We supply handling equipment to machine builders, who fit it into their own cells for assembly, machine tending and gluing.
They keep asking for a small six-axis industrial arm, and we want one made for us at 300 a year.

1. It carries 4 kg, gripper included, with the load's centre of mass up to 50 mm in front of the tool face, in any pose.
2. Reach is 596 mm from the base axis to the wrist centre. The base joint turns through at least 300 degrees.
3. The first three joints each reach at least 220 degrees a second, the last three at least 300.
4. It returns to a taught point within 0.05 mm either way.
5. No part is wider than 220 mm across, since it works between machine columns. It weighs at most 30 kg, so that two people can lift it in.
6. It bolts to four M10 threads on a 150 mm square, with a foot no larger than 220 x 220 mm. Tools fit to ISO 9409-1-31.5-4-M5.
7. No cable or hose runs outside the arm. Everything plugs in at the back of the base. Eight signal wires and two 4 mm air lines come out on the forearm.
8. Our own cabinet supplies 200 V and the control. If power fails, the arm holds its pose with the load on.
9. It stands indoors beside machine tools. Dust and coolant mist must stay out of the drives.
10. The base joint has an end stop to ISO 10218-1.
11. Works cost is at most EUR 7,500 without the cabinet. The maker is a machine shop that buys in its raw parts. Tooling must pay for itself within 600 arms, and two fitters assemble the arms with hand tools and a small press.

---

**What 4 kg at full stretch asks of each joint**

The worst static case is the arm level and straight. I split the reach into 275 mm from shoulder axis to elbow axis and 280 mm from there to the wrist centre, with the forearm's axis 25 mm above the elbow's. The shoulder axis stands 40 mm ahead of the base axis: 40 + 275 + √(280² + 25²) = 596 mm. The tool face is 73 mm beyond the wrist centre.

With its centre 50 mm further out, the load acts 0.68 m from the shoulder axis (J2): 40 N x 0.68 m = 27 N m. The moving arm is estimated at 11 kg with its centre 0.29 m out, which adds 31 N m. J2 must therefore hold about 59 N m, the elbow (J3) about 25, and the forearm roll (J4) and wrist bend (J5) about 5 each.

**Gears without backlash**

A planetary reducer is cheaper, but 3 arc minutes of backlash at J2 would move the load 0.6 mm, against 0.05 allowed. All six joints get strain wave gears.

| Joint | Needed, N m | Gear | Rated / peak, N m |
|---|---|---|---|
| J1 | acceleration only | size 25, 80:1 | 63 / 137 |
| J2 | 59 | size 25, 100:1 | 67 / 157 |
| J3 | 25 | size 20, 80:1 | 34 / 74 |
| J4 | 5 | size 17, 50:1 | 16 / 34 |
| J5 | 5 | size 14, 80:1 | 7.8 / 23 |
| J6 | load's offset to the side | size 14, 50:1 | 5.4 / 16.5 |

The J3 gear is rated too low for J2, and the J4 gear for J3. The motors are 400, 400, 200, 100, 50 and 50 W. At 70 % efficiency the J3 motor gives 0.64 x 80 x 0.7 = 36 N m, just above what its gear is rated for. A 100 W motor would give 18 and fail.

**Keeping the drives inside 220 mm**

The simplest drive has the motor in line with its gear. At J2 the gear ends 76 mm from the middle plane, and a 115 mm motor outside it would end at 191 mm, where 110 is allowed. So J1 to J5 have their motors beside the gear, joined by a toothed belt. The shoulder comes out 194 mm wide over its covers.

Belts also let me place the weight. The J3 motor sits 131 mm above the shoulder axis instead of 275, which takes 1.3 kg x 9.81 x 0.144 m = 1.8 N m off J2. J6 needs no belt: its motor lies in line inside the wrist, and its tail swings in the forearm's slot.

The belts trim the speeds too. J1 at 300 degrees a second turns its motor at 50 x 80 x 34/24 = 5,670 rpm, below the limit of 6,000. This is the fastest of the six.

Each of the five motors with a belt hangs on a steel plate with slots that slide 2 mm either way to tighten the belt. One plate serves J1 to J3 and another J4 and J5.

**Links that are cast**

There are seven structural pieces. Milled from solid, the base alone would start as 251 x 194 x 182 mm, or 24 kg of aluminium, most of it cut away. Die casting needs seven dies, which 600 arms can't repay. The cost aim therefore settles it: sand castings in A356, heat treated to T6, machined only at seats and faces. They part in the middle plane with 1.2 degrees of draft, and most walls are 5 to 5.5 mm. Iron would weigh 2.7 times as much.

The upper arm is two castings, a hub and a fork. A tongue on the hub enters the fork, and four M5 bolts of class 12.9 pull the fork onto the tongue's end. They stand 56 mm apart fore and aft, so J2's peak asks 157 / 0.056 = 2.8 kN of a pair. Each bolt can be preloaded to about 10 kN (14.2 mm² x 700 MPa).

Moulded ABS covers close the sides. One forearm cover fits both sides, which saves a mould.

**Carrying the joints on both sides**

J2 and J3 have a gear with a crossed roller bearing in one cheek and a hollow journal with a thin ball bearing in the other. The gear's bearing locates the link; the second bearing's inner ring slides on the journal, so the two don't fight.

J5's gear set has no output bearing. The wrist runs on two 40 x 50 x 6 bearings preloaded against each other. A shim, picked at assembly, springs each prong of the forearm by 0.04 mm.

**A way through for the cables**

Cables wound round the outside of J1 would need a wide free space, so J1 and J4 have hollow gears. Fourteen leads and tubes make a bundle of about 21 mm, which passes a 24.5 mm tube in J1. At J2, J3 and J5 what is left of it goes through the hollow journals. Clips on both sides of a joint keep the twist near its axis. J4 has a free loop behind it, and J5 a spiral under a forearm cover. The harness is two looms that meet at plugs in the elbow.

**Putting it together with hand tools**

The arm is built from the floor up. The J1 motor goes in from below, and the shoulder is screwed to the gear through a 68 mm hole in its saddle. A 48 mm hole in the forearm's crotch does the same at J4. Rubber plugs close both. J2 and J3 gears slide in from the side with their input shafts already fitted. The J6 drive is built on the bench and enters the wrist as a cartridge. The looms are drawn in plug first, and the covers close last.

For service, a side cover gives access to the J2, J3 and J5 belts. The brakes hold only through the belts, so an adjustable prop comes in the box: with the arm level and straight, it stands under the nose of the wrist while one is off. The connector's insert goes back through its cut-out, so a new J1 belt passes over the loom's end.

**Check against the brief**

1. Payload 4 kg: not shown yet. J2 has the least margin, 59 of 67 N m, or about 61 if the moving arm takes its share of the extra weight in point 5. That arm's weight and centre are estimates; they must be worked out from the parts before release, and J2's torque in acceleration set against its peak of 157 N m.
2. Reach 596 mm: met. Base turn: met, 340 degrees, of which the buffer in point 10 must leave 300.
3. Speeds: met, 250 or more on J1 to J3 and 350 or more on J4 to J6.
4. Return within 0.05 mm: to be tested.
5. Width: met, 194 mm. Mass: met; the budget is 24 kg, and the parts add up to nearly 26, still under 30.
6. Mounting and tool face: met; the foot is 192 x 190 mm with four 11 mm holes on a 150 mm square, and the tool face has four M5 threads on a 31.5 mm circle.
7. Cables inside, services on the forearm: met, with an eight-contact socket and two 4 mm air unions.
8. Holding without power: every motor has a brake. J2's must hold 59 / (100 x 1.2) = 0.5 N m; to be tested.
9. Dust and mist: foam gaskets squeezed from 1.5 to 1 mm lie under the side covers, but the connector's adapter, the plates under the base and over the J4 belt and the cap behind the wrist have none, so the fitters lay a bead of sealant under these four, and it is renewed after each opening; to be tested.
10. End stop to ISO 10218-1: missed. A cast lug on the shoulder meets a screw on the base. I estimate that it yields at 8 kN, while an overrun at full speed, load and reach gives 13 to 21 kN. It stops a jogged or hand-turned arm only. Before release, a buffer between them must spread the overrun until the force stays safely below 8 kN. It has to be sized, then tested at full speed, load and reach, and may take some of the 40 degrees of base turn to spare. J2 to J6 have no hard stops, so the buyer's control must limit their travel, which we still have to ask for.
11. Works cost: not costed. Sand castings, shared motor plates and the shared cover serve it. The cost, and whether the patterns and seven cover moulds pay for themselves within 600 arms, must be worked out from quotes, and assembly by two fitters tried on the first arm.

Three more weak spots stay open. Gear pilots turned to measured bores, the picked shim and a wrist set reamed together all cost fitting time, which the costing must include, and that wrist set can't be exchanged piece by piece, so it must be stocked as one spare. With the arm laid right back, only 1.8 mm is left between its neck and the shoulder. The J3 motor pulley clears its cover by less than 2 mm. Both gaps must be worked out with the casting and moulding tolerances, and widened if they can close. The model still lacks the buffer in point 10, the sealant in point 9 and the prop.

design.py (build123d, millimetres) builds the pieces and their assembly, and ends with product, the parts list, where each made piece names the folder of its shop programs. Its other words: bodies: what moves as one, the first standing still; joins: how the copies of a body hold; joints: a tree, each at 0 in the pose drawn; couples: gears, screws, belts and cables; cables: drawn only; order: each copy with the way it comes from, and how far; show: about six seconds of the product at work; stands: false if it is held, hung or bolted down; mounted: what a wall, door or bench holds; carries: the load of its use; yearly: how many are made in a year; spec: the ratings, loads, sizes and flows of such a product; drives: what moves each axis; tools: tool points with their payload; tolerances: datums, sizes and fits that matter, by piece. Part 1 of 5:

FILE: design.py
"""Six-axis industrial arm, 4 kg payload, 596 mm reach.

Each link is drawn upright or level about its own joint, with y across the arm. "Out" is the distance from the arm's middle plane.
"""

import math
from collections import namedtuple
from functools import cache

from build123d import *


# ---------------------------------------------------------------- axes
J2_X, J2_Z = 40, 342  # J2 ahead of J1 and above the floor
ARM_L = 275  # J2 to J3
J4_RISE = 25  # J3 to the line of J4
FORE_L = 280  # J3 to the wrist centre
FLANGE_X = 73  # wrist centre to the tool face
LEAN, RISE = 25, 31
NEAR, FAR = -1, 1  # the two sides of the arm

# ---------------------------------------------------------------- shop sizes
DRAFT = 1.2  # castings part in the middle plane; the foundry heat treats them to T6
SLOPE = math.tan(math.radians(DRAFT))
SHUT_OFF = math.tan(math.radians(4))  # lean of a step in a mould's parting
STOCK = 2  # on cast faces that are machined
PRINT = 22  # length of a core print
LEAD = 0.5  # lead-in chamfer
FIT = 0.04  # play of a pilot, taken off the shaft
CLOSE = 0.004  # that of a pilot which centres a strain wave gear; it is turned to suit its measured bore
LIP_SLOPE = math.tan(math.radians(15))  # of the cone that opens a seal's lip
TIGHT, SNUG = 0.02, 0.01  # interference of the seats of large and of small bearings
SLIP, END_GAP = 0.02, 0.4  # play of a bearing's sliding seat; room beside a ring that doesn't locate
MARK_D, MARK_DEPTH, MARK_BACK = 3, 1.2, 3.5  # two dimples face each other across a joint at its zero, this far from the gap
GASKET, SQUEEZED = 1.5, 1  # closed-cell foam
STEP_D, STEP_HOLE, STEP_THREAD = 4, 4.4, 4.5  # the covers' screws have a step that seats on the casting and sets the squeeze
COVER_WALL = 2.5
POCKET_R, POCKET_WALL = 3.1, 1.5  # pockets for the cover screws
PITCH = {2.5: 0.45, 3: 0.5, 4: 0.7, 5: 0.8, 8: 1.25, 10: 1.5, 12: 1.75}
CLEAR = {2.5: 2.9, 3: 3.4, 4: 4.5, 5: 5.5}
POINT, MARK_POINT = math.tan(math.radians(20)), math.tan(math.radians(31))  # of a 140 and of a 118 degree drill, per mm of radius

# ---------------------------------------------------------------- bought units
Hollow = namedtuple("Hollow", "od flange pcd m body depth face length bore shaft out out_pcd end end_pcd")
HOLLOW_25 = Hollow(115, 9, 102, 4, 90, 27.5, 21, 55.5, 29, 35, 76, 57, 42, 35.5)
HOLLOW_17 = Hollow(84, 7, 74, 3, 64, 28.5, 20, 56.5, 19, 24, 54, 40, 32, 25.5)
ORing = namedtuple("ORing", "bore cord depth width")  # and its groove, from the bore outward
RING_80, RING_66, RING_53 = (ORing(bore, 1.5, 1.1, 2) for bore in (80, 66, 53))
CUP_RING, WELL_RING, NOSE_RING = ORing(37.5, 0.8, 0.6, 1.1), ORing(51, 1, 0.75, 1.4), ORing(55, 1, 0.75, 1.4)
Hat = namedtuple("Hat", "od ring pcd m out proud out_pcd teeth pilot seat cover_ring output_ring")  # seat: out, where its ring lies on the cheek
HAT_25 = Hat(110, 22, 102, 4, 85, 12, 77, 63.5, 72, 54, RING_80, RING_66)
HAT_20 = Hat(90, 18.5, 84, 3, 70, 10.5, 62, 50.8, 59, 57.5, RING_66, RING_53)
CUP_OD, CUP_W, CUP_PCD, CUP_DEPTH, CUP_TEETH = 50, 6, 44, 18.5, 35.56  # cup set 14
CUP_BOSS, CUP_BOSS_T, CUP_BORE, CUP_BOSS_PCD, CUP_HUB, CUP_HUB_L, CUP_SHAFT = 23, 3, 11, 17, 14.6, 4, 6
CUP_PIN, CUP_PIN_L, CUP_PIN_PCD = 3, 10, 18  # dowels between the screws of J5's flexspline
CIRCLIP_T, CIRCLIP_GROOVE, CIRCLIP_GROOVE_W = 0.7, 5.7, 0.8  # DIN 471, shaft 6
Servo = namedtuple("Servo", "watts grams frame stator brake length flange pilot pilot_l pcd m collar shaft shaft_l key")  # lengths from the flange's face
SERVO_400 = Servo(400, 1700, 60, 66, 93, 115, 6, 50, 3, 70, 4, 3, 14, 30, 5)
SERVO_200 = SERVO_400._replace(watts=200, grams=1300, stator=51, brake=78, length=100)
SERVO_100 = Servo(100, 680, 40, 48, 73, 90, 5, 30, 2.5, 46, 3, 2.5, 8, 25, 3)
SERVO_50 = SERVO_100._replace(watts=50, grams=540, stator=40, brake=65, length=82)
SERVO_J6 = SERVO_50._replace(frame=38, pcd=45, collar=4.8, shaft=CUP_SHAFT, shaft_l=16, key=0)
KEY_PROUD = 0.4  # of a key's width
BELT_PITCH, BELT_LAND, BELT_BACK, TOOTH_R, TOOTH_H = 5, 0.57, 1.17, 1.49, 2.06  # HTD 5M belt
GROOVE_R, GROOVE_DEPTH, GROOVE_FLARE, GROOVE_TIP = 1.6, 2.16, 6, 0.5  # its pulley's tooth space: root radius, depth, lean of a flank, tip radius
Belt = namedtuple("Belt", "driven driver teeth width")
J1_BELT, J2_BELT, J3_BELT = Belt(34, 24, 54, 9), Belt(24, 20, 68, 9), Belt(24, 24, 82, 9)
J4_BELT, J5_BELT = Belt(27, 17, 40, 6), Belt(22, 22, 68, 6)
J2_BEARING, J3_BEARING, J5_BEARING = (70, 90, 10), (55, 72, 9), (40, 50, 6)  # bore, outside, width
INPUT_BEARING, J5_INPUT_BEARING, J5_STUB_BEARING, J6_BEARING = (12, 24, 6), (6, 15, 5), (4, 9, 4), (30, 55, 10)
INPUT_SEAL, J5_SEAL, J6_SEAL = (15, 21, 4), (8, 12, 3), (40, 47, 4)
Clip = namedtuple("Clip", "d width band legs screw hole")
# Each clip is a little smaller than its wrapped bundle, which thins as leads leave it.
HARNESS_CLIP, MEDIUM_CLIP, SMALL_CLIP, LOOP_CLIP, LEAD_CLIP = (Clip(d, 12, 2.3, 1.6, screw, 5.3) for d, screw in ((20, 17.5), (18, 16.5), (16, 15.5), (13, 14), (8, 12.5)))
INSERT_D, INSERT_L = 6, 6  # heat-set insert M5
TAG_T, TAG_L, TAG_R = 0.8, 16, 2.2  # earth lug: its eye's thickness, its length, its barrel

# ---------------------------------------------------------------- base
FOOT_X, FOOT_Y, FOOT_H, FOOT_CORNER, FOOT_BLEND = 94, 95, 20, 12, 2.5  # half sizes, height and radii
PAD_X, PAD_Y, RELIEF = 52, 58, 3  # the corner pads begin here
BOLT_SQUARE, DOWEL_X, DOWEL_Y = 150, 60, 77
SIDE_PAD_X, SIDE_PAD_H, SIDE_HOLES, SIDE_HOLE_Z = 32, 27, 50, 12.5
BARREL_R, BARREL_LOW_R, BARREL_H, BARREL_WALL = 97, 93.5, 182, 5.5
BASE_FLOOR, DECK_LOW, DECK_HIGH = 12, 155, 162
BOX_X, BOX_Y, BOX_LOW, BOX_HIGH, BOX_WALL, BOX_RIM = -154, 56, 17, 162, 5, 12
BOX_BEVEL_Y, BOX_BEVEL_Z = 45, 141
STOP_X, STOP_R = -110, 12.5
BOX_BLEND, STOP_BLEND = 8, 2
J1_MARK = 160  # round the barrel from the front
HATCH_BACK, HATCH_FRONT, HATCH_Y, HATCH_LAP, BOTTOM_T = -88, 44, 47, 10, 2.5  # opening in the underside
PANEL_T, CONNECTOR_Z, CONNECTOR_PAD, CONNECTOR_PAD_T, CONNECTOR_PAD_SCREWS = 3, 64.5, (104, 55), 3, (95, 47)
CONNECTOR_FLANGE, CONNECTOR_FLANGE_T, CONNECTOR_SCREWS, CONNECTOR_CUT = (93, 43), 4, (83, 32), (65, 35)  # bulkhead housing, size 10B
CONNECTOR_BODY, CONNECTOR_STEPS = (73, 43), ((9, 0), (18, 1), (29, 2))  # height and inset of each step
AIR_SPOTS = [(-22, 137), (22, 137)]
BOARD_Z, BOARD_SIZE, BOARD_HOLES, BOARD_R, BOARD_T, STANDOFF_L = 106, (84, 44), (76, 36), 2, 1.6, 10
J1_SEAT, J1_BELT_Z, J1_MOTOR_Z = 164, 129, 119
BOARD_PLUGS, BOARD_MAIN = [(-29 + 8.5 * k, -11) for k in range(6)], (27, -11)
CELL_AT, CELL_PEG = (0, 10), (23.24, -6)  # AA cell holder, Keystone 2460
BASE_CLIP = (4, 34)

# ---------------------------------------------------------------- shoulder
SKIRT_LOW, SKIRT_HIGH, DOME = 183, 205, ((80, 225), (56, 242))
CHEEK_R, CHEEK_IN, CHEEK_OUT, CHEEK_RIM, CHEEK_FLOOR = 63, 46, 77, 5.5, 57
CHEEK_BACK = [(-59.5, 205), (-57, 240), (-51.5, 270), (-40.2, 300), (-30, 332)]  # eased where the fork comes down when the arm lies back
CHEEK_FRONT = [(59.5, 205), (60, 236), (65, 262), (75, 283)]
CHEEK_ARC = (-42, 159.5)  # where front and back run into the round about J2
CROWN_BLEND = 255  # below this the cover's crown runs out into the barrel, clear of the J2 motor's pulley
SADDLE = [(-24, 278.5, 20), (24, 278.5, 20), (62, 246, 5), (120, 246, 5), (120, 420, 30), (-75, 420, 30), (-75, 276.5, 5)]  # its rear end falls away under the arm's neck
SHOULDER_ROOM = [(-54, 191, 4), (54, 191, 4), (54, 243, 6), (21, 272, 12), (-45.5, 272, 6), (-53, 238, 40)]
SHOULDER_WINDOW = [(-41, 191.7, 9), (44, 191.7, 9), (44, 250, 9), (30, 262, 9), (-41, 262, 9)]  # in the cable side
SHOULDER_ROOM_Y, SADDLE_HOLE, J1_PAD, J1_PAD_R = 50, 68, 192, 32.5
J1_HUB_R, J1_HUB_FOOT = 42, 51  # the floor is cast thick out past the J1 pilot and tapers from there; the screws' seat is sunk in it
LUG = [(88, 170, 2), (108.5, 170, 2), (108.5, 194, 3), (88, 201, 2)]
LUG_Y, LUG_EDGE, LUG_BLEND = 7.5, 1.5, 2
EAR_IN, EAR_END, EAR_OUT, EAR_SCREW_X, SKIRT_SCREW_Z = 57, 70, 66, 65.5, 194.5
BLANK_SCREW_X, BLANK_SCREW_OUT, BLANK_POCKET = 78, 52.5, 10
DOME_BLEND, CHEEK_BEVEL = 8, 5
J2_MOTOR_Z, MOTOR_OUT, BELT_OUT = 241, 62, 86.3
GUIDE_R, GUIDE_T, GUIDE_ROUND, GUIDE_PLAY, GUIDE_POCKET = 35, 7.5, 6, 0.3, (9, 5.3)  # the cable guide covers the heads of the J1 output screws
GUIDE_FOOT_R, GUIDE_FOOT = 32, 3  # it stands in their sunk seat, clear of the cast floor
GUIDE_KNEE, GUIDE_CLIMB, GUIDE_CLIP_ALONG = 191.5, 45, 36  # the harness leaves the J1 axis at this height and climbs in front of the J2 motor
GUIDE_WALL, GUIDE_WALL_T = [(20, 195, 2), (45, 195, 2), (45, 209, 6), (32, 222, 6), (20, 222, 3)], 11  # it carries the clip there
SHOULDER_CLIP, SHOULDER_CLIP_TURN, SHOULDER_CLIP_OUT, SHOULDER_EARTH = (-20, 292), -32, 60, (28, 274)

# ---------------------------------------------------------------- input covers and shafts of J2 and J3
INPUT_OUT, INPUT_T, INPUT_BOSS, INPUT_BOSS_OUT = 76, 5, 34, 63
INPUT_END, INPUT_KEY, INPUT_KEY_L, INPUT_KEY_OUT, INPUT_KEY_DEPTH = 52, 4, 8, 57.5, 2.5
RING_WEB = 6.5  # of the pulleys on the hollow reducers
TUBE_L, TUBE_TIGHT, TUBE_LIP, J1_TUBE_D, J4_TUBE_D = 74, 0.06, 1.5, (24.5, 27.5), (16, 18)  # inside and outside
J1_TUBE_RIM, J1_TUBE_FLARE = 21, 6  # the head of the J1 tube opens at 45 degrees, and centres the cable guide
BUSH_BORE, BUSH_SEAT, BUSH_L, BUSH_TIGHT, BUSH_SLIT = 13, 18, 8, 0.4, 2  # a slit rubber bush lies round the leads where they leave J4
CRADLE_R, CRADLE_LIP = 16.5, 4  # the head of the J4 tube is cut to half a cradle for it
CLAMP_W, CLAMP_LUG, CLAMP_WALL, CLAMP_GAP, CLAMP_SCREWS = 30, 8.5, 3.5, 1, 24  # two screws draw a cap down on the bush, with this gap to spare
Plate = namedtuple("Plate", "corners slots m thick")  # one quarter of the outline; middle of a slot
PLATE_60 = Plate([(30, 30), (17, 40)], (11, 35.5), 4, 4)
PLATE_40 = Plate([(22, 20), (14, 29)], (9, 25), 3, 3)
SLIDE = 2  # each way, to tighten a belt
SCALLOP_X, SCALLOP_R = 18, 20  # the small plate's ends are hollowed, to slide past the J4 ring pulley
JOURNAL_T, JOURNAL_WALL = 6, 4

# ---------------------------------------------------------------- upper arm: z along it from J2, x forward
DRUM_R, DRUM_OUT, DRUM_WALL = 62, 44.5, 5.5
DRUM_WEB, DRUM_PAD, DRUM_RING = 37, 34, 31  # out, inside the drum
NECK = [(-59, -10, 14), (58, -10, 14), (59, 22, 14), (41, 70, 120), (24, 140, 14), (-64.5, 140, 14)]
NECK_OUT, NECK_EDGE, NECK_BLEND, SEAM_Z, SEAM_GAP = 44, 12, 3, 68, 0.2
TONGUE_BACK, TONGUE_FRONT, TONGUE_OUT, TONGUE_L, TONGUE_R = -57, 32, 34, 19, 6
TONGUE_PLAY = 0.3  # fore and aft in its socket; between its flanks it has a pilot's play
NECK_SCREWS = [(-51, 79), (25, 79)]
NECK_BOLTS, NECK_WAY, BRIDGE_T, SHELF_T = (56, 16), 40, 6, 11  # four screws pull two bridges of the fork onto the tongue's end; the harness passes between
DRUM_CLIP_Z, DRUM_CLIP_OUT, DRUM_CLIP_BOSS = 14, 23, 7  # J2's twist ends at a clip on the drum's web
NECK_KNEE, NECK_CLIMB, NECK_RAMP = 80, 30, 27  # from this height the harness slants out under the J3 motor, in a cored trough
NOTCH_W, NOTCH_Z, NOTCH_FLARE = 30, 73, 3  # the tongue's wall is notched for it
ACCESS_M, ACCESS_L, ACCESS_Z, ACCESS_BOSS = 12, 10, (177.5, 167), 9.5  # plugged holes over them in the crotch: top of the rear and of the front plugs, which just show
ARM_LOW, ARM_LOW_R, ARM_TOP_R, ARM_HOLLOW = (-19, 126), 48, 54, (325, 135, -295)
ARM_BOSS, ARM_IN, ARM_OUT, ARM_COVER_OUT, ARM_RIM, ARM_FLOOR = 51.5, 56, 71, 96, 5.5, 62
ARM_COVER_LEAN, ARM_COVER_EDGE = 2.2, 15
CROTCH = [(-85, 150, 5), (-58, 180, 25), (-1, 191, 22), (33.5, 146, 5), (70, 146, 5), (70, 345, 30), (-85, 345, 30)]  # its front corner lies low enough for the rolled forearm to pass
BAY = [(*ARM_LOW, 42.5), (16, 147, 6), (-12, 168, 14), (-44, 163, 14)]
BAY_Y, MOTOR_SWEEP = 55, 33.5  # the bosses in the crotch stand this far from the J3 motor's axis
ARM_CLIP, ARM_CLIP_OUT, ARM_EARTH = (-12, 196), 67, (-38, 174)

# ---------------------------------------------------------------- elbow: x along the forearm from J3
ELBOW_OUT, ELBOW_EDGE, ELBOW_FRONT, ELBOW_BACK = 49, 7, 85.5, -44
ELBOW_HUB_OUT, ELBOW_HUB_R, ELBOW_HUB_BLEND = 50, 54, 8  # a low boss round J3
CHIN = ((31.5, -55), (63.5, -23))
ELBOW_SIDE = [(*CHIN[0], 9), (*CHIN[1], 8), (110, -22.5, 10), (110, 72, 10), (-46, 74, 10), (-82, 12, 90), (-76, -55, 28)]
ELBOW_ROOM = [(-75, -50, 3), (30, -50, 5), (66, -14, 3), (66, 67, 4), (-75, 68, 3)]
ELBOW_ROOM_Y, ELBOW_GUSSET, ELBOW_BOSS_R, ELBOW_BOSS_OUT, ELBOW_PAD = 44, 13, 41, 38, 40
CHIN_PLATE, CHIN_PLATE_Y, CHIN_PLATE_T, CHIN_SCREWS, CHIN_OPENING = (43, 35), -19.5, 1.5, (36, 28), (27, 20)
CAP_SCREWS = [(y, z) for y in (-41, 41) for z in (-47, 64)]
J4_SEAT, J4_BELT_X, J4_MOTOR_X, J4_MOTOR_Y, RIB_T, ELBOW_EARTH = 74, 39.5, 30.5, 7, 7, (-31, -25)
ELBOW_CLIP, ELBOW_POST_X, ELBOW_POST = (4, 46), 9, 13

# ---------------------------------------------------------------- forearm: x along it from the wrist centre
FORE_ROOT, FORE_COVER_X, FORE_CREASE = -193.5, -184, -136
FORE_H, FORE_TIP_R, FORE_KNEE = 47, 37.5, (-110, 400)  # half height; where the taper begins, and its radius
FORE_OUT, FORE_COVER_OUT, FORE_EDGE, FORE_COVER_WALL = 46, 61.5, 6, 2
FORE_POST_X, FORE_POST, FORE_POST_GAP = -82, (12, 1), 0.2  # crossed ribs prop the cover between the belt's runs
SLOT_Y, SLOT_X, SLOT_EDGE, PRONG_BOSS = 36, -44, 1.5, 32.5
SWING_Y, SWING_R, SWING_W, J5_RANGE = 37, 60, 48, 120  # the slot's walls are milled along the arc on which the nose swings past
FORE_ROOM_BACK, FORE_ROOM_Y, FORE_PAD, FORE_PAD_R, FORE_WALL = -181, 40, -180, 23, 5
FORE_WINDOW, FORE_HOLE, FORE_COLLAR, FORE_STEP, FORE_STEP_X = (-89, 38), 48, -90, 55, -83
SOCKET_X = -160
FORE_AIR, FORE_EARTH, FORE_CLIP, FORE_CLIP_TURN = [(-166, 24), (-148, 24)], (-60, -27), (-62, 25), -90
J5_MOTOR_OUT, J5_BELT_OUT, J5_SEAT, J5_FLANGE, J5_FLANGE_T, J5_PILOT, J5_PCD = 29.5, 53, 38.5, 62, 4.7, 50, 56
J5_CUP_OUT, J5_HUB_OUT, J5_WAVE_OUT, J5_INPUT_OUT = 23, 32, 34.7, 41  # floor of the cup, end of its clamp hub, hub of the wave generator, outer bearing
J5_COVER_T, J5_COVER_D, J5_COVER_BOSS, J5_SKIRT = 1.8, 53, 19, 1.6
# The two bearings of J5 are set against each other. A shim under the journal's flange is picked from a set, 0.2 to 0.8 in steps of 0.02,
# so that the flange screws spring each prong by J5_PRELOAD beyond the point at which the end float is gone.
J5_SHIM_T, J5_PRELOAD = 0.5, 0.04

# ---------------------------------------------------------------- wrist: x toward the tool from the wrist centre
WRIST_R, WRIST_OUT, WRIST_NECK, WRIST_BACK = 37, 31, 32.5, -36
NOSE_R, NOSE_BACK, NOSE_SEAMS, NOSE_FACE, NOSE_LIP_R, NOSE_LIP = 35, 38.5, (45, 51, 58.5), 65.5, 25.5, 67.5
NOSE_PCD, NOSE_GROUP = 64, 17
NOSE_PILOT, NOSE_PILOT_X, NOSE_WELL, NOSE_WELL_X = 56, 29.5, 51, 43
J6_MOTOR_X, J6_SPLINE_X, J6_BEARING_X = 22, 26.5, 53
ADAPTER_D, ADAPTER_FLATS, ADAPTER_SKIRT, MOTOR_ROOM, LEAD_WAY = 54, 45, 2.7, 39, (20.6, 25.1)
PLUG_WAY, PLUG_WAY_X = (13, 24), 8  # a channel along one corner of the J6 motor, through which its plugs pass from the journal to the tail
J6_PLUG_TOP, J6_LEAD_OUT, J6_MARK = 24.3, 21.6, 14  # J6 has angled plugs, whose leads run forward along the motor; its marks lie between two screws
TAIL_Y, TAIL_Z, TAIL_END, TAIL_WALL, TAIL_FLANGE, TAIL_SCREWS = 27, 23.5, -63.5, 2, 30, (24, 53.5)
TOOL_SPIGOT, TOOL_RECESS, TOOL_RECESS_L, TOOL_PCD, TOOL_PIN = 40, 20, 6, 31.5, 5  # ISO 9409-1-31.5-4-M5
CUP_WASHER_T, NOSE_GAP = 2, 0.15  # the nose cap stops this short, to clamp the bearing
PRESSER_D, PRESSER_LIP, PRESSER_HUB, PRESSER_PLAY = 36, 1.6, 3, 0.2  # the clamp washer: its lip on the inner ring, and its hub in that ring's bore
PRESSER_GAP = 0.03  # the hub is ground to stop this short of the tool flange: 6 kN of the screws' 21 close the gap and clamp the ring


# ================================================================ drawing aids
def side(y):
    """The sketch plane at y whose axes are x and z."""
    return Plane.XZ.offset(-y)


def flank(way, out, at=(0, 0)):
    """The face on one side of a link, looking outward, with its origin at (x, z)."""
    return Plane((at[0], way * out, at[1]), x_dir=(1, 0, 0), z_dir=(0, way, 0))


def seen(way, spots):
    """Places (x, z) as they lie on a flank."""
    return [(x, -way * z) for x, z in spots]


def end(way, x, at=(0, 0)):
    """A face square to x that looks the given way, with its origin at (y, z) and z upward."""
    return Plane((x, *at), x_dir=(0, way, 0), z_dir=(way, 0, 0))


def under(z, at=(0, 0)):
    return Plane((*at, z), x_dir=(1, 0, 0), z_dir=(0, 0, -1))


def polar(r, angle, at=(0, 0)):
    return at[0] + r * math.cos(math.radians(angle)), at[1] + r * math.sin(math.radians(angle))


def ring(pcd, count, start=0):
    return [polar(pcd / 2, start + 360 * k / count) for k in range(count)]


def grid(width, height, at=(0, 0)):
    return [(at[0] + i * width / 2, at[1] + j * height / 2) for i, j in ((-1, -1), (1, -1), (1, 1), (-1, 1))]


def corners(points):
    """The circles (x, y, r) that round an anticlockwise polygon of (x, y, r); hollow corners get a negative r."""
    circles = []
    for a, (x, y, r), b in zip(points[-1:] + points[:-1], points, points[1:] + points[:1]):
        u, v = Vector(a[0] - x, a[1] - y).normalized(), Vector(b[0] - x, b[1] - y).normalized()
        centre = Vector(x, y) + (u + v) * (r / u.cross(v).length)
        circles.append((centre.X, centre.Y, math.copysign(r, v.cross(u).Z)))
    return circles


def oblong(x0, x1, y0, y1, r=3):
    return corners([(x0, y0, r), (x1, y0, r), (x1, y1, r), (x0, y1, r)])


def centred(size, r=3, at=(0, 0)):
    return corners([(x, y, r) for x, y in grid(*size, at)])


def tangents(circles, inset=0):
    """The straight runs of a band that is laid anticlockwise round the circles."""
    rounds = [(Vector(x, y), r - inset) for x, y, r in circles]
    runs = []
    for (a, ra), (b, rb) in zip(rounds, rounds[1:] + rounds[:1]):
        turn = math.atan2((b - a).Y, (b - a).X) - math.acos((ra - rb) / (b - a).length)
        out = Vector(math.cos(turn), math.sin(turn))
        runs.append((a + out * ra, b + out * rb))
    return runs


def outline(shape, inset=0):
    """The face inside that band; a shape may also be a function of the inset."""
    if callable(shape):
        return shape(inset)
    runs, edges = tangents(shape, inset), []
    for (p, q), (s, _) in zip(runs, runs[1:] + runs[:1]):
        edges += [Edge.make_line(p, q), Edge.make_tangent_arc(q, q - p, s)]
    return Face(Wire(edges))


def slab(shape, out, inset=0, edge=0):
    """A side outline carried to both sides, drafted from the middle plane."""
    with BuildPart() as body:
        loft([side(y) * outline(shape, inset - SLOPE * (out - abs(y))) for y in (-out, 0, out)], ruled=True)
        if edge:
            faces = body.faces().sort_by(Axis.Y)
            fillet(faces[0].edges() + faces[-1].edges(), edge)
    return body.part


def wedge(shape, root, tip, inset=0, edge=0, slope=SLOPE):
    """A side outline from y = root to y = tip, where it is smallest."""
    with BuildPart() as body:
        loft([side(root) * outline(shape, inset - slope * abs(tip - root)), side(tip) * outline(shape, inset)], ruled=True)
        if edge:
            fillet(body.faces().sort_by(Axis.Y)[-1 if tip > root else 0].edges(), edge)
    return body.part


def peg(at, r, root, tip):
    """A round boss or core along y, r at its tip."""
    way = math.copysign(1, tip - root)
    return Solid.make_cone(r + SLOPE * abs(tip - root), r, abs(tip - root), flank(way, way * root, at))


def rod(face, r, length):
    return Solid.make_cylinder(r, length, face)


def between(at, r, out):
    """What is faced off the two inner sides of a fork, round its joint."""
    return rod(flank(FAR, -out, at), r, 2 * out)


def block(x0, x1, y0, y1, z0, z1):
    return Solid.make_box(abs(x1 - x0), abs(y1 - y0), abs(z1 - z0), Plane((min(x0, x1), min(y0, y1), min(z0, z1))))


def prism(face, shape, depth, inset=0):
    """An outline on a face, carried into it."""
    return Solid.extrude(face * outline(shape, inset), face.z_dir * -depth)


def blended(first, second, r, where=lambda point: True):
    """Two bodies as one, with a radius along the line where they meet."""
    with BuildPart() as body:
        add([first, second])
        fillet([e for e in body.edges() if where(e @ 0.5) and all(each.shell().distance_to(e @ 0.5) < 0.001 for each in (first, second))], r)
    return body.part


def broken(profile):
    """A turned profile of (r, z) or (r, z, chamfer), with its chamfers drawn."""
    points = []
    for a, p, b in zip(profile[-1:] + profile[:-1], profile, profile[1:] + profile[:1]):
        here = Vector(*p[:2])
        cut = [here + (Vector(*n[:2]) - here).normalized() * p[2] for n in (a, b)] if len(p) > 2 and p[2] else [here]
        points += [(v.X, v.Y) for v in cut]
    return points


def turned(profile, on=Plane.XY):
    with BuildPart() as body:
        with BuildSketch(Plane(on.origin, x_dir=on.x_dir, z_dir=-on.y_dir)):
            Polygon(*broken(profile), align=None)
        revolve(axis=Axis(on.origin, on.z_dir))
    return body.part


# depth is that of the thread, or of the full diameter; head is (diameter, depth) of a counterbore, or (diameter, 0) of a countersink
Holes = namedtuple("Holes", "name face spots d depth kind head pitch", defaults=("drill", None, None))
# steps are (diameter, depth, lead-in) from the face inward; cored is the hole that the casting brings
Bore = namedtuple("Bore", "name face steps cored")


def lead_of(holes):
    return holes.pitch or PITCH[holes.d]


def drilled(holes):
    """Diameter and depth of the drill that opens these holes."""
    if holes.kind == "tap":
        return round(holes.d - lead_of(holes), 2) if holes.d != 8 else 6.8, holes.depth + 2 * lead_of(holes)
    return (holes.d - 0.2, holes.depth + 1) if holes.kind == "ream" else (holes.d, holes.depth)


def hole_shape(holes):
    (core, deep), r = drilled(holes), holes.d / 2
    mouth = [(0, 0), (r, 0)]
    if holes.head:
        head, sunk = holes.head[0] / 2, holes.head[1]
        mouth = [(0, 3), (head, 3), (head, -sunk), (r, -sunk if sunk else r - head)]
    foot = [(r, -holes.depth), (core / 2, -holes.depth)] if deep > holes.depth else []
    return turned([*mouth, *foot, (core / 2, -deep), (0, -deep - (MARK_POINT if holes.kind == "mark" else POINT) * core / 2)])


def hole_tools(*patterns):
    return [holes.face.location * Pos(*spot) * tool for holes in patterns for tool in [hole_shape(holes)] for spot in holes.spots]


def bore_tools(*bores):
    tools = []
    for bore in bores:
        profile, top = [(0, 3 * STOCK), (bore.steps[0][0] / 2 + bore.steps[0][2], 3 * STOCK)], 0
        for d, depth, lead in bore.steps:
            profile += [(d / 2 + lead, -top), (d / 2, -top - lead)] if lead else [(d / 2, -top)]
            profile.append((d / 2, -depth))
            top = depth
        tools.append(turned([*profile, (0, -top)], bore.face))
    return tools


def zero_mark(name, at, way, d=MARK_D):
    """A dimple at a point of the skin, which looks that way."""
    return Holes(f"{name} zero mark", Plane(at, z_dir=way).offset(1), [(0, 0)], d, 1 + MARK_DEPTH * d / MARK_D, "mark")


def screw_way(spots, shape):
    """For each cover screw, the direction (degrees) in which its pocket opens through the rim."""
    rim = outline(shape).outer_wire()
    ways = [rim.closest_points(Vertex(x, z, 0))[0] - Vector(x, z) for x, z in spots]
    return [math.degrees(math.atan2(v.Y, v.X)) for v in ways]


def pocket_shape(spot, way, r):
    return [(*spot, r), (*polar(8, way, spot), r + 0.6)]


# ================================================================ belts and what they place
def pitch_r(teeth):
    return teeth * BELT_PITCH / (2 * math.pi)


def centres(belt):
    """Distance between the pulleys at which the belt is taut."""
    free, step = BELT_PITCH * (belt.teeth - (belt.driven + belt.driver) / 2), pitch_r(belt.driven) - pitch_r(belt.driver)
    return (free + math.sqrt(free ** 2 - 8 * step ** 2)) / 4


def leg(belt, other):
    return math.sqrt(centres(belt) ** 2 - other ** 2)


def belt_point(belt, s, h):
    """The point s along the belt, clockwise from the top of the driven pulley, and h outside the pitch line."""
    r1, r2, span = pitch_r(belt.driven), pitch_r(belt.driver), centres(belt)
    a = math.asin((r1 - r2) / span)
    run, half = span * math.cos(a), r2 * (math.pi - 2 * a)
    if s < run:
        return (r1 + h) * math.sin(a) + s * math.cos(a), (r1 + h) * math.cos(a) - s * math.sin(a)
    if s < run + half:
        return polar(r2 + h, math.degrees(math.pi / 2 - a - (s - run) / r2), (span, 0))
    if s < 2 * run + half:
        return span + (r2 + h) * math.sin(a) - (s - run - half) * math.cos(a), -(r2 + h) * math.cos(a) - (s - run - half) * math.sin(a)
    return polar(r1 + h, math.degrees(a - math.pi / 2 - (s - 2 * run - half) / r1))


def mesh(belt):
    """Angles at which a groove of the driven and of the driving pulley takes a tooth of the belt."""
    x1, y1 = belt_point(belt, (belt.teeth - 0.5) * BELT_PITCH, 0)
    x2, y2 = belt_point(belt, (centres(belt) // BELT_PITCH + 1.5) * BELT_PITCH, 0)
    return math.degrees(math.atan2(y1, x1)), math.degrees(math.atan2(y2, x2 - centres(belt)))


J2_AT, J3_AT = (J2_X, J2_Z), (0, ARM_L)
J1_MOTOR = (-centres(J1_BELT), 0)
J2_MOTOR = (J2_X - leg(J2_BELT, J2_Z - J2_MOTOR_Z), J2_MOTOR_Z)
J3_MOTOR = (ARM_LOW[0], ARM_L - leg(J3_BELT, ARM_LOW[0]))
J4_MOTOR = (J4_MOTOR_Y, J4_RISE - leg(J4_BELT, J4_MOTOR_Y))
J5_MOTOR = (-centres(J5_BELT), 0)


def toward(face, point):
    """The face, turned so that its x axis points at a point."""
    way = Vector(point) - face.origin
    return Plane(face.origin, x_dir=way - face.z_dir * way.dot(face.z_dir), z_dir=face.z_dir)


# each drive lies on its joint's axis, z toward the input and x toward its motor
J1_DRIVE = toward(under(0), (*J1_MOTOR, 0))
J2_DRIVE = toward(flank(NEAR, 0, J2_AT), (J2_MOTOR[0], 0, J2_MOTOR[1]))
J3_DRIVE = toward(flank(FAR, 0, J3_AT), (J3_MOTOR[0], 0, J3_MOTOR[1]))
J4_DRIVE = toward(end(-1, 0, (0, J4_RISE)), (0, *J4_MOTOR))
J5_DRIVE = toward(flank(NEAR, 0), (J5_MOTOR[0], 0, 0))
# each motor's flange, z along its shaft and x the way it slides
J1_MOUNT = Plane((*J1_MOTOR, J1_MOTOR_Z))
J2_MOUNT = flank(NEAR, MOTOR_OUT, J2_MOTOR)
J3_MOUNT = toward(flank(FAR, MOTOR_OUT, J3_MOTOR), (J3_MOTOR[0], 0, ARM_L))
J4_MOUNT = toward(end(1, J4_MOTOR_X, J4_MOTOR), (0, J4_MOTOR_Y, J4_RISE))
J5_MOUNT = flank(NEAR, J5_MOTOR_OUT, J5_MOTOR)


def plate_shape(plate, room=0):
    """A motor plate's outline, or with room, that of the seat on which it slides."""
    (a, b), (c, d) = [(x + room + SLIDE * bool(room), y + room) for x, y in plate.corners]
    return corners([(x, y, 8.5 if room else 6) for x, y in [(a, b), (c, d), (-c, d), (-a, b), (-a, -b), (-c, -d), (c, -d), (a, -b)]])


def plate_slots(plate):
    return grid(2 * plate.slots[0], 2 * plate.slots[1])


def flipped(face, by=0):
    return Plane(face.origin + face.z_dir * by, x_dir=face.x_dir, z_dir=-face.z_dir)


def motor_window(servo, at, upright=False):
    size = (servo.frame + 3 + 2 * SLIDE, servo.frame + 3)
    return centred(size[::-1] if upright else size, 4, at)


def clip_middle(clip):
    return clip.d / 2 + clip.band


def clip_screw(at, turn, clip=HARNESS_CLIP):
    return polar(clip.screw, turn, at)


def earth_hole(face):
    """An earth screw's own hole; the face is kept free of paint."""
    return Holes("earth screw", face, [(0, 0)], 4, 9, "tap")


# ================================================================ base
def box_shape(inset=0):
    """Section of the connector box, as y and z."""
    crown = SLOPE * BOX_Y
    right = [(BOX_Y - inset, BOX_LOW + inset, 5), (BOX_Y - inset, BOX_BEVEL_Z - inset / 4, 5), (BOX_BEVEL_Y - 0.6 * inset, BOX_HIGH - inset, 5)]
    return corners([(0, BOX_LOW + inset - crown, 50), *right, (0, BOX_HIGH - inset + crown, 50), *[(-y, z, r) for y, z, r in right[::-1]]])


BOX_FACE = end(-1, BOX_X)
PANEL_SCREWS = [(way * y, z) for way in (-1, 1) for y, z in ((49, 24), (50, 101), (40, 156))]
BOTTOM_SCREWS = [(x, way * (HATCH_Y + HATCH_LAP / 2)) for way in (-1, 1) for x in (-62, -14, 34)]
J1_POSTS = [(J1_MOTOR[0], way * (PLATE_60.slots[1] + 0.5)) for way in (-1, 1)]
J1_POST_L, J1_POST_W, J1_POST_Z = 36, 12, J1_MOTOR_Z + PLATE_60.thick
J1_BORE = Bore("J1 reducer seat", Plane.XY.offset(BARREL_H), [(HOLLOW_25.od + 7, BARREL_H - J1_SEAT, 0), (HOLLOW_25.body, BARREL_H - DECK_LOW + 3, 1)], HOLLOW_25.body - 2 * STOCK)
J1_FLANGE_HOLES = Holes("J1 reducer", Plane.XY.offset(J1_SEAT), ring(HOLLOW_25.pcd, 12, 15), 4, 13, "tap")
STOP_HOLE = Holes("J1 stop screw", Plane.XY.offset(BARREL_H), [(STOP_X, 0)], 10, 18, "tap")
FOOT_HOLES = Holes("foot bolts", under(0), grid(BOLT_SQUARE, BOLT_SQUARE), 11, FOOT_H + 2)
DOWEL_HOLES = Holes("foot dowels", under(0), [(DOWEL_X, DOWEL_Y), (-DOWEL_X, -DOWEL_Y)], 8, 10, "ream")
BOTTOM_HOLES = Holes("bottom plate", under(RELIEF), BOTTOM_SCREWS, 3, 10, "tap")
PANEL_HOLES = Holes("connector plate", BOX_FACE, PANEL_SCREWS, 3, 7.5, "tap")
J1_MOTOR_HOLES = Holes("J1 motor plate", flipped(J1_MOUNT, PLATE_60.thick), plate_slots(PLATE_60), 4, 10, "tap")
BASE_EARTH_HOLE = earth_hole(end(-1, J1_MOTOR[0] - J1_POST_L / 2, (J1_POSTS[0][1], 142)))
BASE_MARK = zero_mark("J1", (*polar(BARREL_R, J1_MARK), BARREL_H - MARK_BACK), (*polar(1, J1_MARK), 0))
SIDE_PAD_HOLES = [Holes("transport bracket", flank(way, FOOT_Y, (0, SIDE_HOLE_Z)), [(-SIDE_HOLES / 2, 0), (SIDE_HOLES / 2, 0)], 8, 12, "tap") for way in (NEAR, FAR)]


def foot():
    """A plate with round corners and a raised pad on each side, blended into the barrel."""
    half = [(2 * FOOT_X, -1.5, 1), (2 * FOOT_X, FOOT_H, 1), (SIDE_PAD_X, FOOT_H, FOOT_BLEND), (SIDE_PAD_X, SIDE_PAD_H, 4)]
    front = [(FOOT_X, -FOOT_Y, FOOT_CORNER), (FOOT_X + SLOPE * FOOT_Y, 0, 50), (FOOT_X, FOOT_Y, FOOT_CORNER)]
    top, r = FOOT_H + SLOPE * FOOT_Y + FOOT_BLEND, BARREL_LOW_R + 0.3
    with BuildPart() as plate:
        with BuildSketch(Plane.XZ):
            with BuildLine():
                Polyline((r, top), (r - 5, top), (r - 5, FOOT_H - 0.5), (r + 2 * FOOT_BLEND, FOOT_H - 0.5))
                TangentArc((r, top), (r + 2 * FOOT_BLEND, FOOT_H - 0.5), tangent=(0.2, -1))
            make_face()
        revolve(axis=Axis.Z)
        add(slab(corners([*half, *((-x, z, r) for x, z, r in half[::-1])]), FOOT_Y + 1))
        add(prism(Plane.XY.offset(2 * FOOT_H), corners([*front, *((-x, -y, r) for x, y, r in front)]), 3 * FOOT_H), mode=Mode.INTERSECT)
    return plate.part


@cache
def base_outside():
    """The casting's outside, with its machining stock."""
    barrel = turned([(0, RELIEF + 2), (BARREL_LOW_R, RELIEF + 2), (BARREL_R, BARREL_H), (BARREL_R, BARREL_H + 9), (0, BARREL_H + 9)])
    with BuildPart() as stop:
        with BuildSketch(Plane.XY.offset(BOX_HIGH - 3)):
            with Locations((STOP_X + 10, 0)):
                SlotCenterToCenter(20, 2 * STOP_R)
        extrude(amount=28)
    with BuildPart() as body:
        add(blended(blended(barrel, prism(end(-1, BOX_X - 9), box_shape(), 100), BOX_BLEND), stop.part, STOP_BLEND))
        add(block(-200, 200, -200, 200, 0, FOOT_H / 2), mode=Mode.SUBTRACT)
        add(slab(oblong(BOX_X - 0.7, 2 * BARREL_R, 0, BARREL_H + 1.2, 0.5), BARREL_R + 1), mode=Mode.INTERSECT)
        add(foot())
    return body.part


@cache
def base_hollow():
    """What the core leaves free, run out into its prints."""
    low, high = BARREL_LOW_R - BARREL_WALL, BARREL_R - BARREL_WALL
    cored, seat = J1_BORE.cored / 2, HOLLOW_25.od / 2 + 2
    with BuildPart() as core:
        add(turned([(0, BASE_FLOOR), (low, BASE_FLOOR, 3), (high, DECK_LOW, 3), (seat + 2, DECK_LOW), (seat, DECK_LOW - 2), (cored, DECK_LOW - 2), (cored, J1_SEAT + STOCK),
                    (seat, J1_SEAT + STOCK), (seat + 4, DECK_HIGH), (high, DECK_HIGH, 3), (high, BARREL_H + 2 * PRINT), (0, BARREL_H + 2 * PRINT)]))
        add(prism(end(-1, BOX_X + 10), box_shape(BOX_WALL + 2 * SLOPE), 78))
        add(prism(end(-1, BOX_X - 2 * PRINT), box_shape(BOX_RIM), 60))
        add(prism(Plane.XY.offset(BOX_LOW + 9), oblong(HATCH_BACK, HATCH_FRONT, -HATCH_Y, HATCH_Y, 18), 3 * PRINT))
        add(slab(oblong(BOX_X - PRINT, 2 * BARREL_R, -PRINT, BARREL_H + PRINT), BARREL_R), mode=Mode.INTERSECT)
        add([prism(Plane.XY.offset(DECK_HIGH), centred((J1_POST_L, J1_POST_W), 3, at), DECK_HIGH - J1_POST_Z + STOCK) for at in J1_POSTS], mode=Mode.SUBTRACT)
        add([block(-SIDE_PAD_X, SIDE_PAD_X, way * 78, way * 95, 0, FOOT_H) for way in (NEAR, FAR)], mode=Mode.SUBTRACT)
    return core.part


def make_base():
    with BuildPart() as base:
        add(base_outside())
        add(base_hollow(), mode=Mode.SUBTRACT)
        add(block(BOX_X, 120, -120, 120, 0, BARREL_H), mode=Mode.INTERSECT)
        add([block(-120, 120, -PAD_Y, PAD_Y, -1, RELIEF), block(-PAD_X, PAD_X, -120, 120, -1, RELIEF)], mode=Mode.SUBTRACT)
        add([prism(Plane.XY.offset(J1_POST_Z), centred((J1_POST_L + 2, J1_POST_W + 2), 3, at), 2 * STOCK) for at in J1_POSTS], mode=Mode.SUBTRACT)
        add(bore_tools(J1_BORE), mode=Mode.SUBTRACT)
        add(hole_tools(J1_FLANGE_HOLES, STOP_HOLE, FOOT_HOLES, DOWEL_HOLES, BOTTOM_HOLES, PANEL_HOLES, J1_MOTOR_HOLES, BASE_EARTH_HOLE, BASE_MARK, *SIDE_PAD_HOLES), mode=Mode.SUBTRACT)
    return base.part


# Flat pieces: an outline, cut-outs, round holes (x, y, d) and what is drilled afterwards; they lie on z = 0.
Flat = namedtuple("Flat", "thickness shape cutouts holes drilled", defaults=((), (), ()))


def flat_piece(flat):
    with BuildPart() as piece:
        with BuildSketch():
            add(outline(flat.shape))
            for cutout in flat.cutouts:
                add(outline(cutout), mode=Mode.SUBTRACT)
            for x, y, d in flat.holes:
                with Locations((x, y)):
                    Circle(d / 2, mode=Mode.SUBTRACT)
        extrude(amount=flat.thickness)
        if flat.drilled:
            add(hole_tools(*flat.drilled), mode=Mode.SUBTRACT)
    return piece.part


def clear(spots, m):
    return [(x, y, CLEAR[m]) for x, y in spots]


CONNECTOR_PAD_HOLES = Holes("connector pad", Plane.XY.offset(PANEL_T), grid(*CONNECTOR_PAD_SCREWS, (0, CONNECTOR_Z)), 3, PANEL_T + 1.1, "tap")
CONNECTOR_HOLES = Holes("connector", Plane.XY.offset(CONNECTOR_PAD_T), grid(*CONNECTOR_SCREWS), 4, CONNECTOR_PAD_T + 1.5, "tap")
STANDOFF_HOLES = Holes("standoffs", Plane.XY.offset(PANEL_T), grid(*BOARD_HOLES, (0, BOARD_Z)), 4.2, PANEL_T + 1, "ream")
CONNECTOR_PLATE = Flat(PANEL_T, box_shape(), [centred(CONNECTOR_CUT, 3, (0, CONNECTOR_Z))],
                       [*((*spot, STEP_HOLE) for spot in PANEL_SCREWS), *((*spot, 10.4) for spot in AIR_SPOTS), *clear(grid(*CONNECTOR_SCREWS, (0, CONNECTOR_Z)), 4)], [CONNECTOR_PAD_HOLES, STANDOFF_HOLES])
CONNECTOR_ADAPTER = Flat(CONNECTOR_PAD_T, centred(CONNECTOR_PAD, 4), [centred(CONNECTOR_CUT, 3)], clear(grid(*CONNECTOR_PAD_SCREWS), 3), [CONNECTOR_HOLES])
BOTTOM_SINKS = Holes("countersinks", under(0), BOTTOM_SCREWS, CLEAR[3], BOTTOM_T + 1, head=(6.8, 0))
BASE_CLIP_HOLE = Holes("clinch stud", under(0), seen(FAR, [clip_screw(BASE_CLIP, -90)]), 5, BOTTOM_T + 1, "ream")
BOTTOM_PLATE = Flat(BOTTOM_T, oblong(1 - FOOT_X, HATCH_FRONT + 7, 0.5 - PAD_Y, PAD_Y - 0.5, 8), drilled=[BOTTOM_SINKS, BASE_CLIP_HOLE])


def make_connector_plate():
    return flat_piece(CONNECTOR_PLATE)


def make_connector_adapter():
    return flat_piece(CONNECTOR_ADAPTER)


def make_bottom_plate():
    return flat_piece(BOTTOM_PLATE)


def make_battery_board():
    pegs = [(CELL_AT[0] + way * CELL_PEG[0], CELL_AT[1] + way * CELL_PEG[1], 2.64) for way in (-1, 1)]
    return flat_piece(Flat(BOARD_T, centred(BOARD_SIZE, BOARD_R), holes=[(x, y, 3.2) for x, y in grid(*BOARD_HOLES)] + pegs))


# ================================================================ shoulder
def cheek_shape(inset=0, pinch=0, low=SKIRT_LOW - STOCK):
    """Side outline of the shoulder. pinch draws its lower end together."""
    def on(angle):
        return Vector(*polar(CHEEK_R - inset, angle, J2_AT))

    def moved(points, way, steepest):
        out = []
        for x, z in points:
            f = min(max((CROWN_BLEND - z) / (CROWN_BLEND - SKIRT_HIGH), 0), 1)
            lean = math.radians(steepest * (z - SKIRT_HIGH) / (points[-1][1] - SKIRT_HIGH))
            out.append(Vector(x + way * (inset / math.cos(lean) + pinch * f * f * (3 - 2 * f)), z))
        return out

    (a, b), back, front = CHEEK_ARC, moved(CHEEK_BACK, 1, 20), moved(CHEEK_FRONT, -1, 34)
    heel, toe = Vector(back[0].X, low + inset), Vector(front[0].X, low + inset)
    return Face(Wire([Edge.make_line(heel, toe), Edge.make_line(toe, front[0]), Edge.make_spline([*front, on(a)], [(0, 1), polar(1, a + 90)]),
                      Edge.make_three_point_arc(on(a), on((a + b) / 2), on(b)), Edge.make_spline([on(b), *back[::-1]], [polar(1, b + 90), (0, -1)]), Edge.make_line(back[0], heel)]))


SHOULDER_SCREWS = [polar(CHEEK_R - 3.2, 53, J2_AT), polar(CHEEK_R - 3.2, 150, J2_AT), (-37.2, 298), (77, 293)]
EAR_SCREWS = [(-EAR_SCREW_X, SKIRT_SCREW_Z), (EAR_SCREW_X, SKIRT_SCREW_Z)]
EAR_SEATS = [oblong(*sorted((way * (EAR_IN - 1), way * 90)), SKIRT_LOW - 12, SKIRT_HIGH + 2.5, 4.5) for way in (-1, 1)]


def gear_bore(name, face, hat, bearing, rim, floor, inner):
    """Room for a hat-type reducer in a cheek; all sizes are out. The journal's seat in the other cheek is bored through it."""
    return Bore(name, face, [(hat.od + 1, rim - floor + 0.5, 0), (hat.od, rim - hat.seat, LEAD), (bearing[1] + 2, rim - inner + STOCK + 1, 0)], hat.out - 2)


def journal_bore(name, face, hat, bearing, rim, floor, inner):
    return Bore(name, face, [(hat.od + 1, rim - hat.seat, 0), (bearing[1] + 1, rim - inner + STOCK + 1, LEAD)], bearing[1] - 3)


J1_OUTPUT_Z = J1_SEAT + HOLLOW_25.face
J1_PILOT = Bore("J1 output pilot", under(SKIRT_LOW), [(HOLLOW_25.out, J1_OUTPUT_Z - SKIRT_LOW, LEAD), (HOLLOW_25.shaft + 3, J1_PAD - SKIRT_LOW + 3, 0)], HOLLOW_25.shaft - 1)
J1_OUTPUT_HOLES = Holes("J1 output", under(J1_OUTPUT_Z), ring(HOLLOW_25.out_pcd, 12, 15), CLEAR[4], J1_PAD - J1_OUTPUT_Z + 3)

GUIDE_HOLES = Holes("cable guide", under(J1_OUTPUT_Z), ring(HOLLOW_25.out_pcd, 3, 60), 3, J1_PAD - J1_OUTPUT_Z + 1.1, "tap")
J2_BORE = gear_bore("J2 reducer seat", flank(NEAR, CHEEK_OUT, J2_AT), HAT_25, J2_BEARING, CHEEK_OUT, CHEEK_FLOOR, CHEEK_IN)
J2_JOURNAL_BORE = journal_bore("J2 journal seat", flank(FAR, CHEEK_OUT, J2_AT), HAT_25, J2_BEARING, CHEEK_OUT, CHEEK_FLOOR, CHEEK_IN)
J2_RING_HOLES = Holes("J2 reducer", J2_DRIVE.offset(HAT_25.seat), ring(HAT_25.pcd, 12), 4, 9.5, "tap")
J2_JOURNAL_HOLES = Holes("J2 journal", flank(FAR, HAT_25.seat, J2_AT), ring(HAT_25.pcd + 1, 6, 15), 3, 9, "tap")
J2_MOTOR_HOLES = Holes("J2 motor plate", J2_MOUNT, plate_slots(PLATE_60), 4, 9.5, "tap")
SHOULDER_COVER_HOLES = {way: Holes("cover", flank(way, CHEEK_OUT), seen(way, SHOULDER_SCREWS), 3, 7.5, "tap") for way in (NEAR, FAR)}
EAR_HOLES = {way: Holes("cover ears", flank(way, EAR_OUT), seen(way, EAR_SCREWS), 3, 7, "tap") for way in (NEAR, FAR)}
BLANK_HOLES = {way: Holes("lifting bracket", flank(way, BLANK_SCREW_OUT, (0, SKIRT_SCREW_Z)), [(-BLANK_SCREW_X, 0), (BLANK_SCREW_X, 0)], 4, 9.5, "tap") for way in (NEAR, FAR)}
BLANK_SEATS = [centred((2 * BLANK_POCKET, BLANK_POCKET), 4.5, (way * (BLANK_SCREW_X + BLANK_POCKET / 2), SKIRT_SCREW_Z)) for way in (-1, 1)]
SHOULDER_CLIP_HOLE = Holes("harness clip", flank(FAR, SHOULDER_CLIP_OUT), seen(FAR, [clip_screw(SHOULDER_CLIP, SHOULDER_CLIP_TURN, MEDIUM_CLIP)]), 5, 8, "tap")
SHOULDER_EARTH_HOLE = earth_hole(flank(FAR, CHEEK_FLOOR, SHOULDER_EARTH))
SHOULDER_MARKS = [zero_mark("J1", (*polar(BARREL_R, J1_MARK), SKIRT_LOW + MARK_BACK), (*polar(1, J1_MARK), 0)), zero_mark("J2", (J2_X + CHEEK_R, CHEEK_IN + MARK_BACK, J2_Z), (1, 0, 0))]


def skirt(r, low, high, dome):
    with BuildPart() as body:
        with BuildSketch(Plane.XZ):
            with BuildLine():
                Polyline(dome[1], (0, dome[1][1]), (0, low), (r, low), (r, high))
                ThreePointArc((r, high), *dome)
            make_face()
        revolve(axis=Axis.Z)
    return body.part


def cheek_pocket(shape, way, rim, floor, width, screws, pads):
    """The cast pocket under a cover, between its screw bosses and over its pads."""
    with BuildPart() as pocket:
        add(wedge(shape, way * (rim + STOCK + 1), way * floor, width + SLOPE * (rim - floor), 2))
        add([*(peg(at, 4.3, way * (floor - 1), way * (rim + STOCK + 2)) for at in screws), *pads], mode=Mode.SUBTRACT)
    return pocket.part


@cache
def shoulder_outside():
    pads = {NEAR: wedge(centred((98, 86), 14, (J2_MOTOR[0] - 11, J2_MOTOR_Z)), 1 - CHEEK_FLOOR, -MOTOR_OUT - STOCK),
            FAR: peg(clip_screw(SHOULDER_CLIP, SHOULDER_CLIP_TURN, MEDIUM_CLIP), 6.5, CHEEK_FLOOR - 1, SHOULDER_CLIP_OUT + STOCK)}
    cheeks = slab(cheek_shape, CHEEK_OUT + STOCK, SLOPE * STOCK)
    lugged = blended(skirt(BARREL_R, SKIRT_LOW - 20, SKIRT_HIGH, DOME).rotate(Axis.Z, 180), slab(corners(LUG), LUG_Y, edge=LUG_EDGE), LUG_BLEND)
    with BuildPart() as body:
        add(blended(lugged, cheeks, DOME_BLEND, lambda point: point.Z > SKIRT_HIGH))
        add(slab(oblong(-120, 120, SKIRT_LOW - 1.5, 300), CHEEK_OUT - 1), mode=Mode.INTERSECT)
        add(cheeks)
        for way in (NEAR, FAR):
            add(cheek_pocket(lambda inset: cheek_shape(inset, 2.5, SKIRT_LOW + 1), way, CHEEK_OUT, CHEEK_FLOOR, CHEEK_RIM, SHOULDER_SCREWS, [pads[way]]), mode=Mode.SUBTRACT)
    return body.part


def cheek_bevel(way):
    """The cheeks' inner edges are bevelled from the saddle up to the round about J2; the rear ones clear the arm when it lies back."""
    with BuildPart() as bevel:
        add(block(J2_X + 10, 120, way * (CHEEK_IN - 3), way * (CHEEK_IN + CHEEK_BEVEL), SADDLE[2][1] + 3, J2_Z - 40))
        add(block(-60, -20, way * (CHEEK_IN - 3), way * (CHEEK_IN + CHEEK_BEVEL), SADDLE[0][1] + 3, CHEEK_BACK[-1][1]))
        loft([side(way * (CHEEK_IN + step)) * cheek_shape(CHEEK_BEVEL - 1 - step) for step in (-3, CHEEK_BEVEL)], ruled=True, mode=Mode.SUBTRACT)
        add(peg(J2_AT, CHEEK_R + 0.5, 0, way * CHEEK_OUT), mode=Mode.SUBTRACT)
    return bevel.part


@cache
def shoulder_hollow():
    floor, reach = SHOULDER_ROOM[0][1], CHEEK_OUT + PRINT / 2
    bore_print = CHEEK_FLOOR + PRINT / 2
    with BuildPart() as core:
        add(skirt(BARREL_R - 9, floor + 0.5, SKIRT_HIGH + 1, [(x - 4, z - 4) for x, z in DOME]))
        add(block(-100, 100, 5 - SHOULDER_ROOM_Y, SHOULDER_ROOM_Y - 5, 0, 300), mode=Mode.INTERSECT)
        add(slab(corners(SHOULDER_ROOM), SHOULDER_ROOM_Y, edge=3))
        add(wedge(motor_window(SERVO_400, J2_MOTOR), 9 - SHOULDER_ROOM_Y, -reach))
        add(wedge(corners(SHOULDER_WINDOW), SHOULDER_ROOM_Y - 9, reach))
        add(turned([(0, floor - 3), (J1_HUB_FOOT, floor - 3), (J1_HUB_R, J1_PAD + STOCK), (0, J1_PAD + STOCK)]), mode=Mode.SUBTRACT)
        add(rod(Plane.XY.offset(SKIRT_LOW - PRINT), J1_PILOT.cored / 2, 2 * PRINT))
        add([slab(corners(SADDLE), CHEEK_IN, edge=2.5), cheek_bevel(NEAR), cheek_bevel(FAR)])
        add([peg(J2_AT, DRUM_R - 1, way * (CHEEK_IN + 1), way * (CHEEK_IN - STOCK)) for way in (NEAR, FAR)], mode=Mode.SUBTRACT)
        add(rod(Plane.XY.offset(J2_MOTOR_Z), SADDLE_HOLE / 2, 50))
        add([peg(J2_AT, bore.cored / 2 - 0.2, way * 40, way * bore_print) for way, bore in ((NEAR, J2_BORE), (FAR, J2_JOURNAL_BORE))])
    return core.part


def make_shoulder():
    with BuildPart() as shoulder:
        add(shoulder_outside())
        add(shoulder_hollow(), mode=Mode.SUBTRACT)
        add(block(-120, 120, -CHEEK_OUT, CHEEK_OUT, SKIRT_LOW, 450), mode=Mode.INTERSECT)
        add(rod(Plane.XY.offset(J1_PAD), J1_PAD_R + LEAD, 2 * STOCK), mode=Mode.SUBTRACT)
        add(prism(J2_MOUNT.offset(20), plate_shape(PLATE_60, 0.5), 20), mode=Mode.SUBTRACT)
        add(rod(flank(FAR, SHOULDER_CLIP_OUT, clip_screw(SHOULDER_CLIP, SHOULDER_CLIP_TURN, MEDIUM_CLIP)), 8, 2 * STOCK), mode=Mode.SUBTRACT)
        add([prism(side(y), seat, 15) for y in (EAR_OUT, -EAR_OUT - 15) for seat in EAR_SEATS], mode=Mode.SUBTRACT)
        add([prism(side(y), seat, 15) for y in (BLANK_SCREW_OUT, -BLANK_SCREW_OUT - 15) for seat in BLANK_SEATS], mode=Mode.SUBTRACT)
        add(between(J2_AT, DRUM_R + LEAD, CHEEK_IN), mode=Mode.SUBTRACT)
        add(bore_tools(J1_PILOT, J2_BORE, J2_JOURNAL_BORE), mode=Mode.SUBTRACT)
        add(hole_tools(J1_OUTPUT_HOLES, GUIDE_HOLES, J2_RING_HOLES, J2_JOURNAL_HOLES, J2_MOTOR_HOLES, SHOULDER_CLIP_HOLE, SHOULDER_EARTH_HOLE, *SHOULDER_MARKS,
                       *SHOULDER_COVER_HOLES.values(), *EAR_HOLES.values(), *BLANK_HOLES.values()), mode=Mode.SUBTRACT)
    return shoulder.part


def saddle_band(top, bottom):
    """What lies between two depths under the saddle."""
    with BuildPart() as band:
        add(prism(side(-40), corners(SADDLE), 80, -bottom))
        add(prism(side(-40), corners(SADDLE), 80, -top), mode=Mode.SUBTRACT)
        add(block(-50, 50, -40, 40, 240, 300), mode=Mode.INTERSECT)
    return band.part


SADDLE_PLUG = (1.2, 5.2)  # its top and underside below the saddle
BARB, BARB_T, PLUG_PLAY = 1.2, 1.2, 1  # a rubber plug's lip folds back in its cored hole


def make_saddle_plug():
    with BuildPart() as plug:
        add(saddle_band(*SADDLE_PLUG))
        add(rod(Plane.XY.offset(J2_MOTOR_Z), SADDLE_HOLE / 2 - PLUG_PLAY, 50), mode=Mode.INTERSECT)
        add(saddle_band(SADDLE_PLUG[1] - BARB_T, SADDLE_PLUG[1]))
        add(rod(Plane.XY.offset(J2_MOTOR_Z), SADDLE_HOLE / 2 + BARB, 50), mode=Mode.INTERSECT)
    return plug.part


GUIDE_CLIP = polar(GUIDE_CLIP_ALONG, GUIDE_CLIMB, (0, GUIDE_KNEE))
GUIDE_INSERT = flank(FAR, -clip_middle(HARNESS_CLIP), clip_screw(GUIDE_CLIP, GUIDE_CLIMB - 90))


def make_cable_guide():
    """A smooth nylon bell mouth that carries on the flare of the J1 tube, with a wall for the clip at which J1's twist ends."""
    flare, rim, lip = J1_TUBE_D[0] / 2 + J1_TUBE_FLARE - TUBE_LIP, J1_TUBE_RIM + GUIDE_PLAY, TUBE_LIP + GUIDE_PLAY
    nose = lip + 1
    with BuildPart() as guide:
        with BuildSketch(Plane.XZ.shift_origin((0, 0, J1_PAD))) as section:
            Polygon((rim, 0), (GUIDE_FOOT_R, 0), (GUIDE_FOOT_R, GUIDE_FOOT), (GUIDE_R, GUIDE_FOOT), (GUIDE_R, GUIDE_T),
                    (flare + GUIDE_T, GUIDE_T), (flare + nose, nose), (flare + nose, lip), (rim, lip), align=None)
            crest, edge = section.vertices().group_by(Axis.Y)[-1].sort_by(Axis.X)
            fillet(crest, GUIDE_ROUND)
            fillet(section.vertices().sort_by_distance(edge)[0], GUIDE_ROUND / 3)
        revolve(axis=Axis.Z)
        add(prism(side(GUIDE_INSERT.origin.Y - GUIDE_WALL_T), corners(GUIDE_WALL), GUIDE_WALL_T))
        add([rod(Plane((*spot, J1_PAD)), GUIDE_POCKET[0] / 2, GUIDE_POCKET[1]) for spot in J1_OUTPUT_HOLES.spots], mode=Mode.SUBTRACT)
        add([rod(Plane((*spot, J1_PAD)), CLEAR[3] / 2, GUIDE_T) for spot in GUIDE_HOLES.spots], mode=Mode.SUBTRACT)
        add(rod(flipped(GUIDE_INSERT), INSERT_D / 2, INSERT_L + 2), mode=Mode.SUBTRACT)
    return guide.part
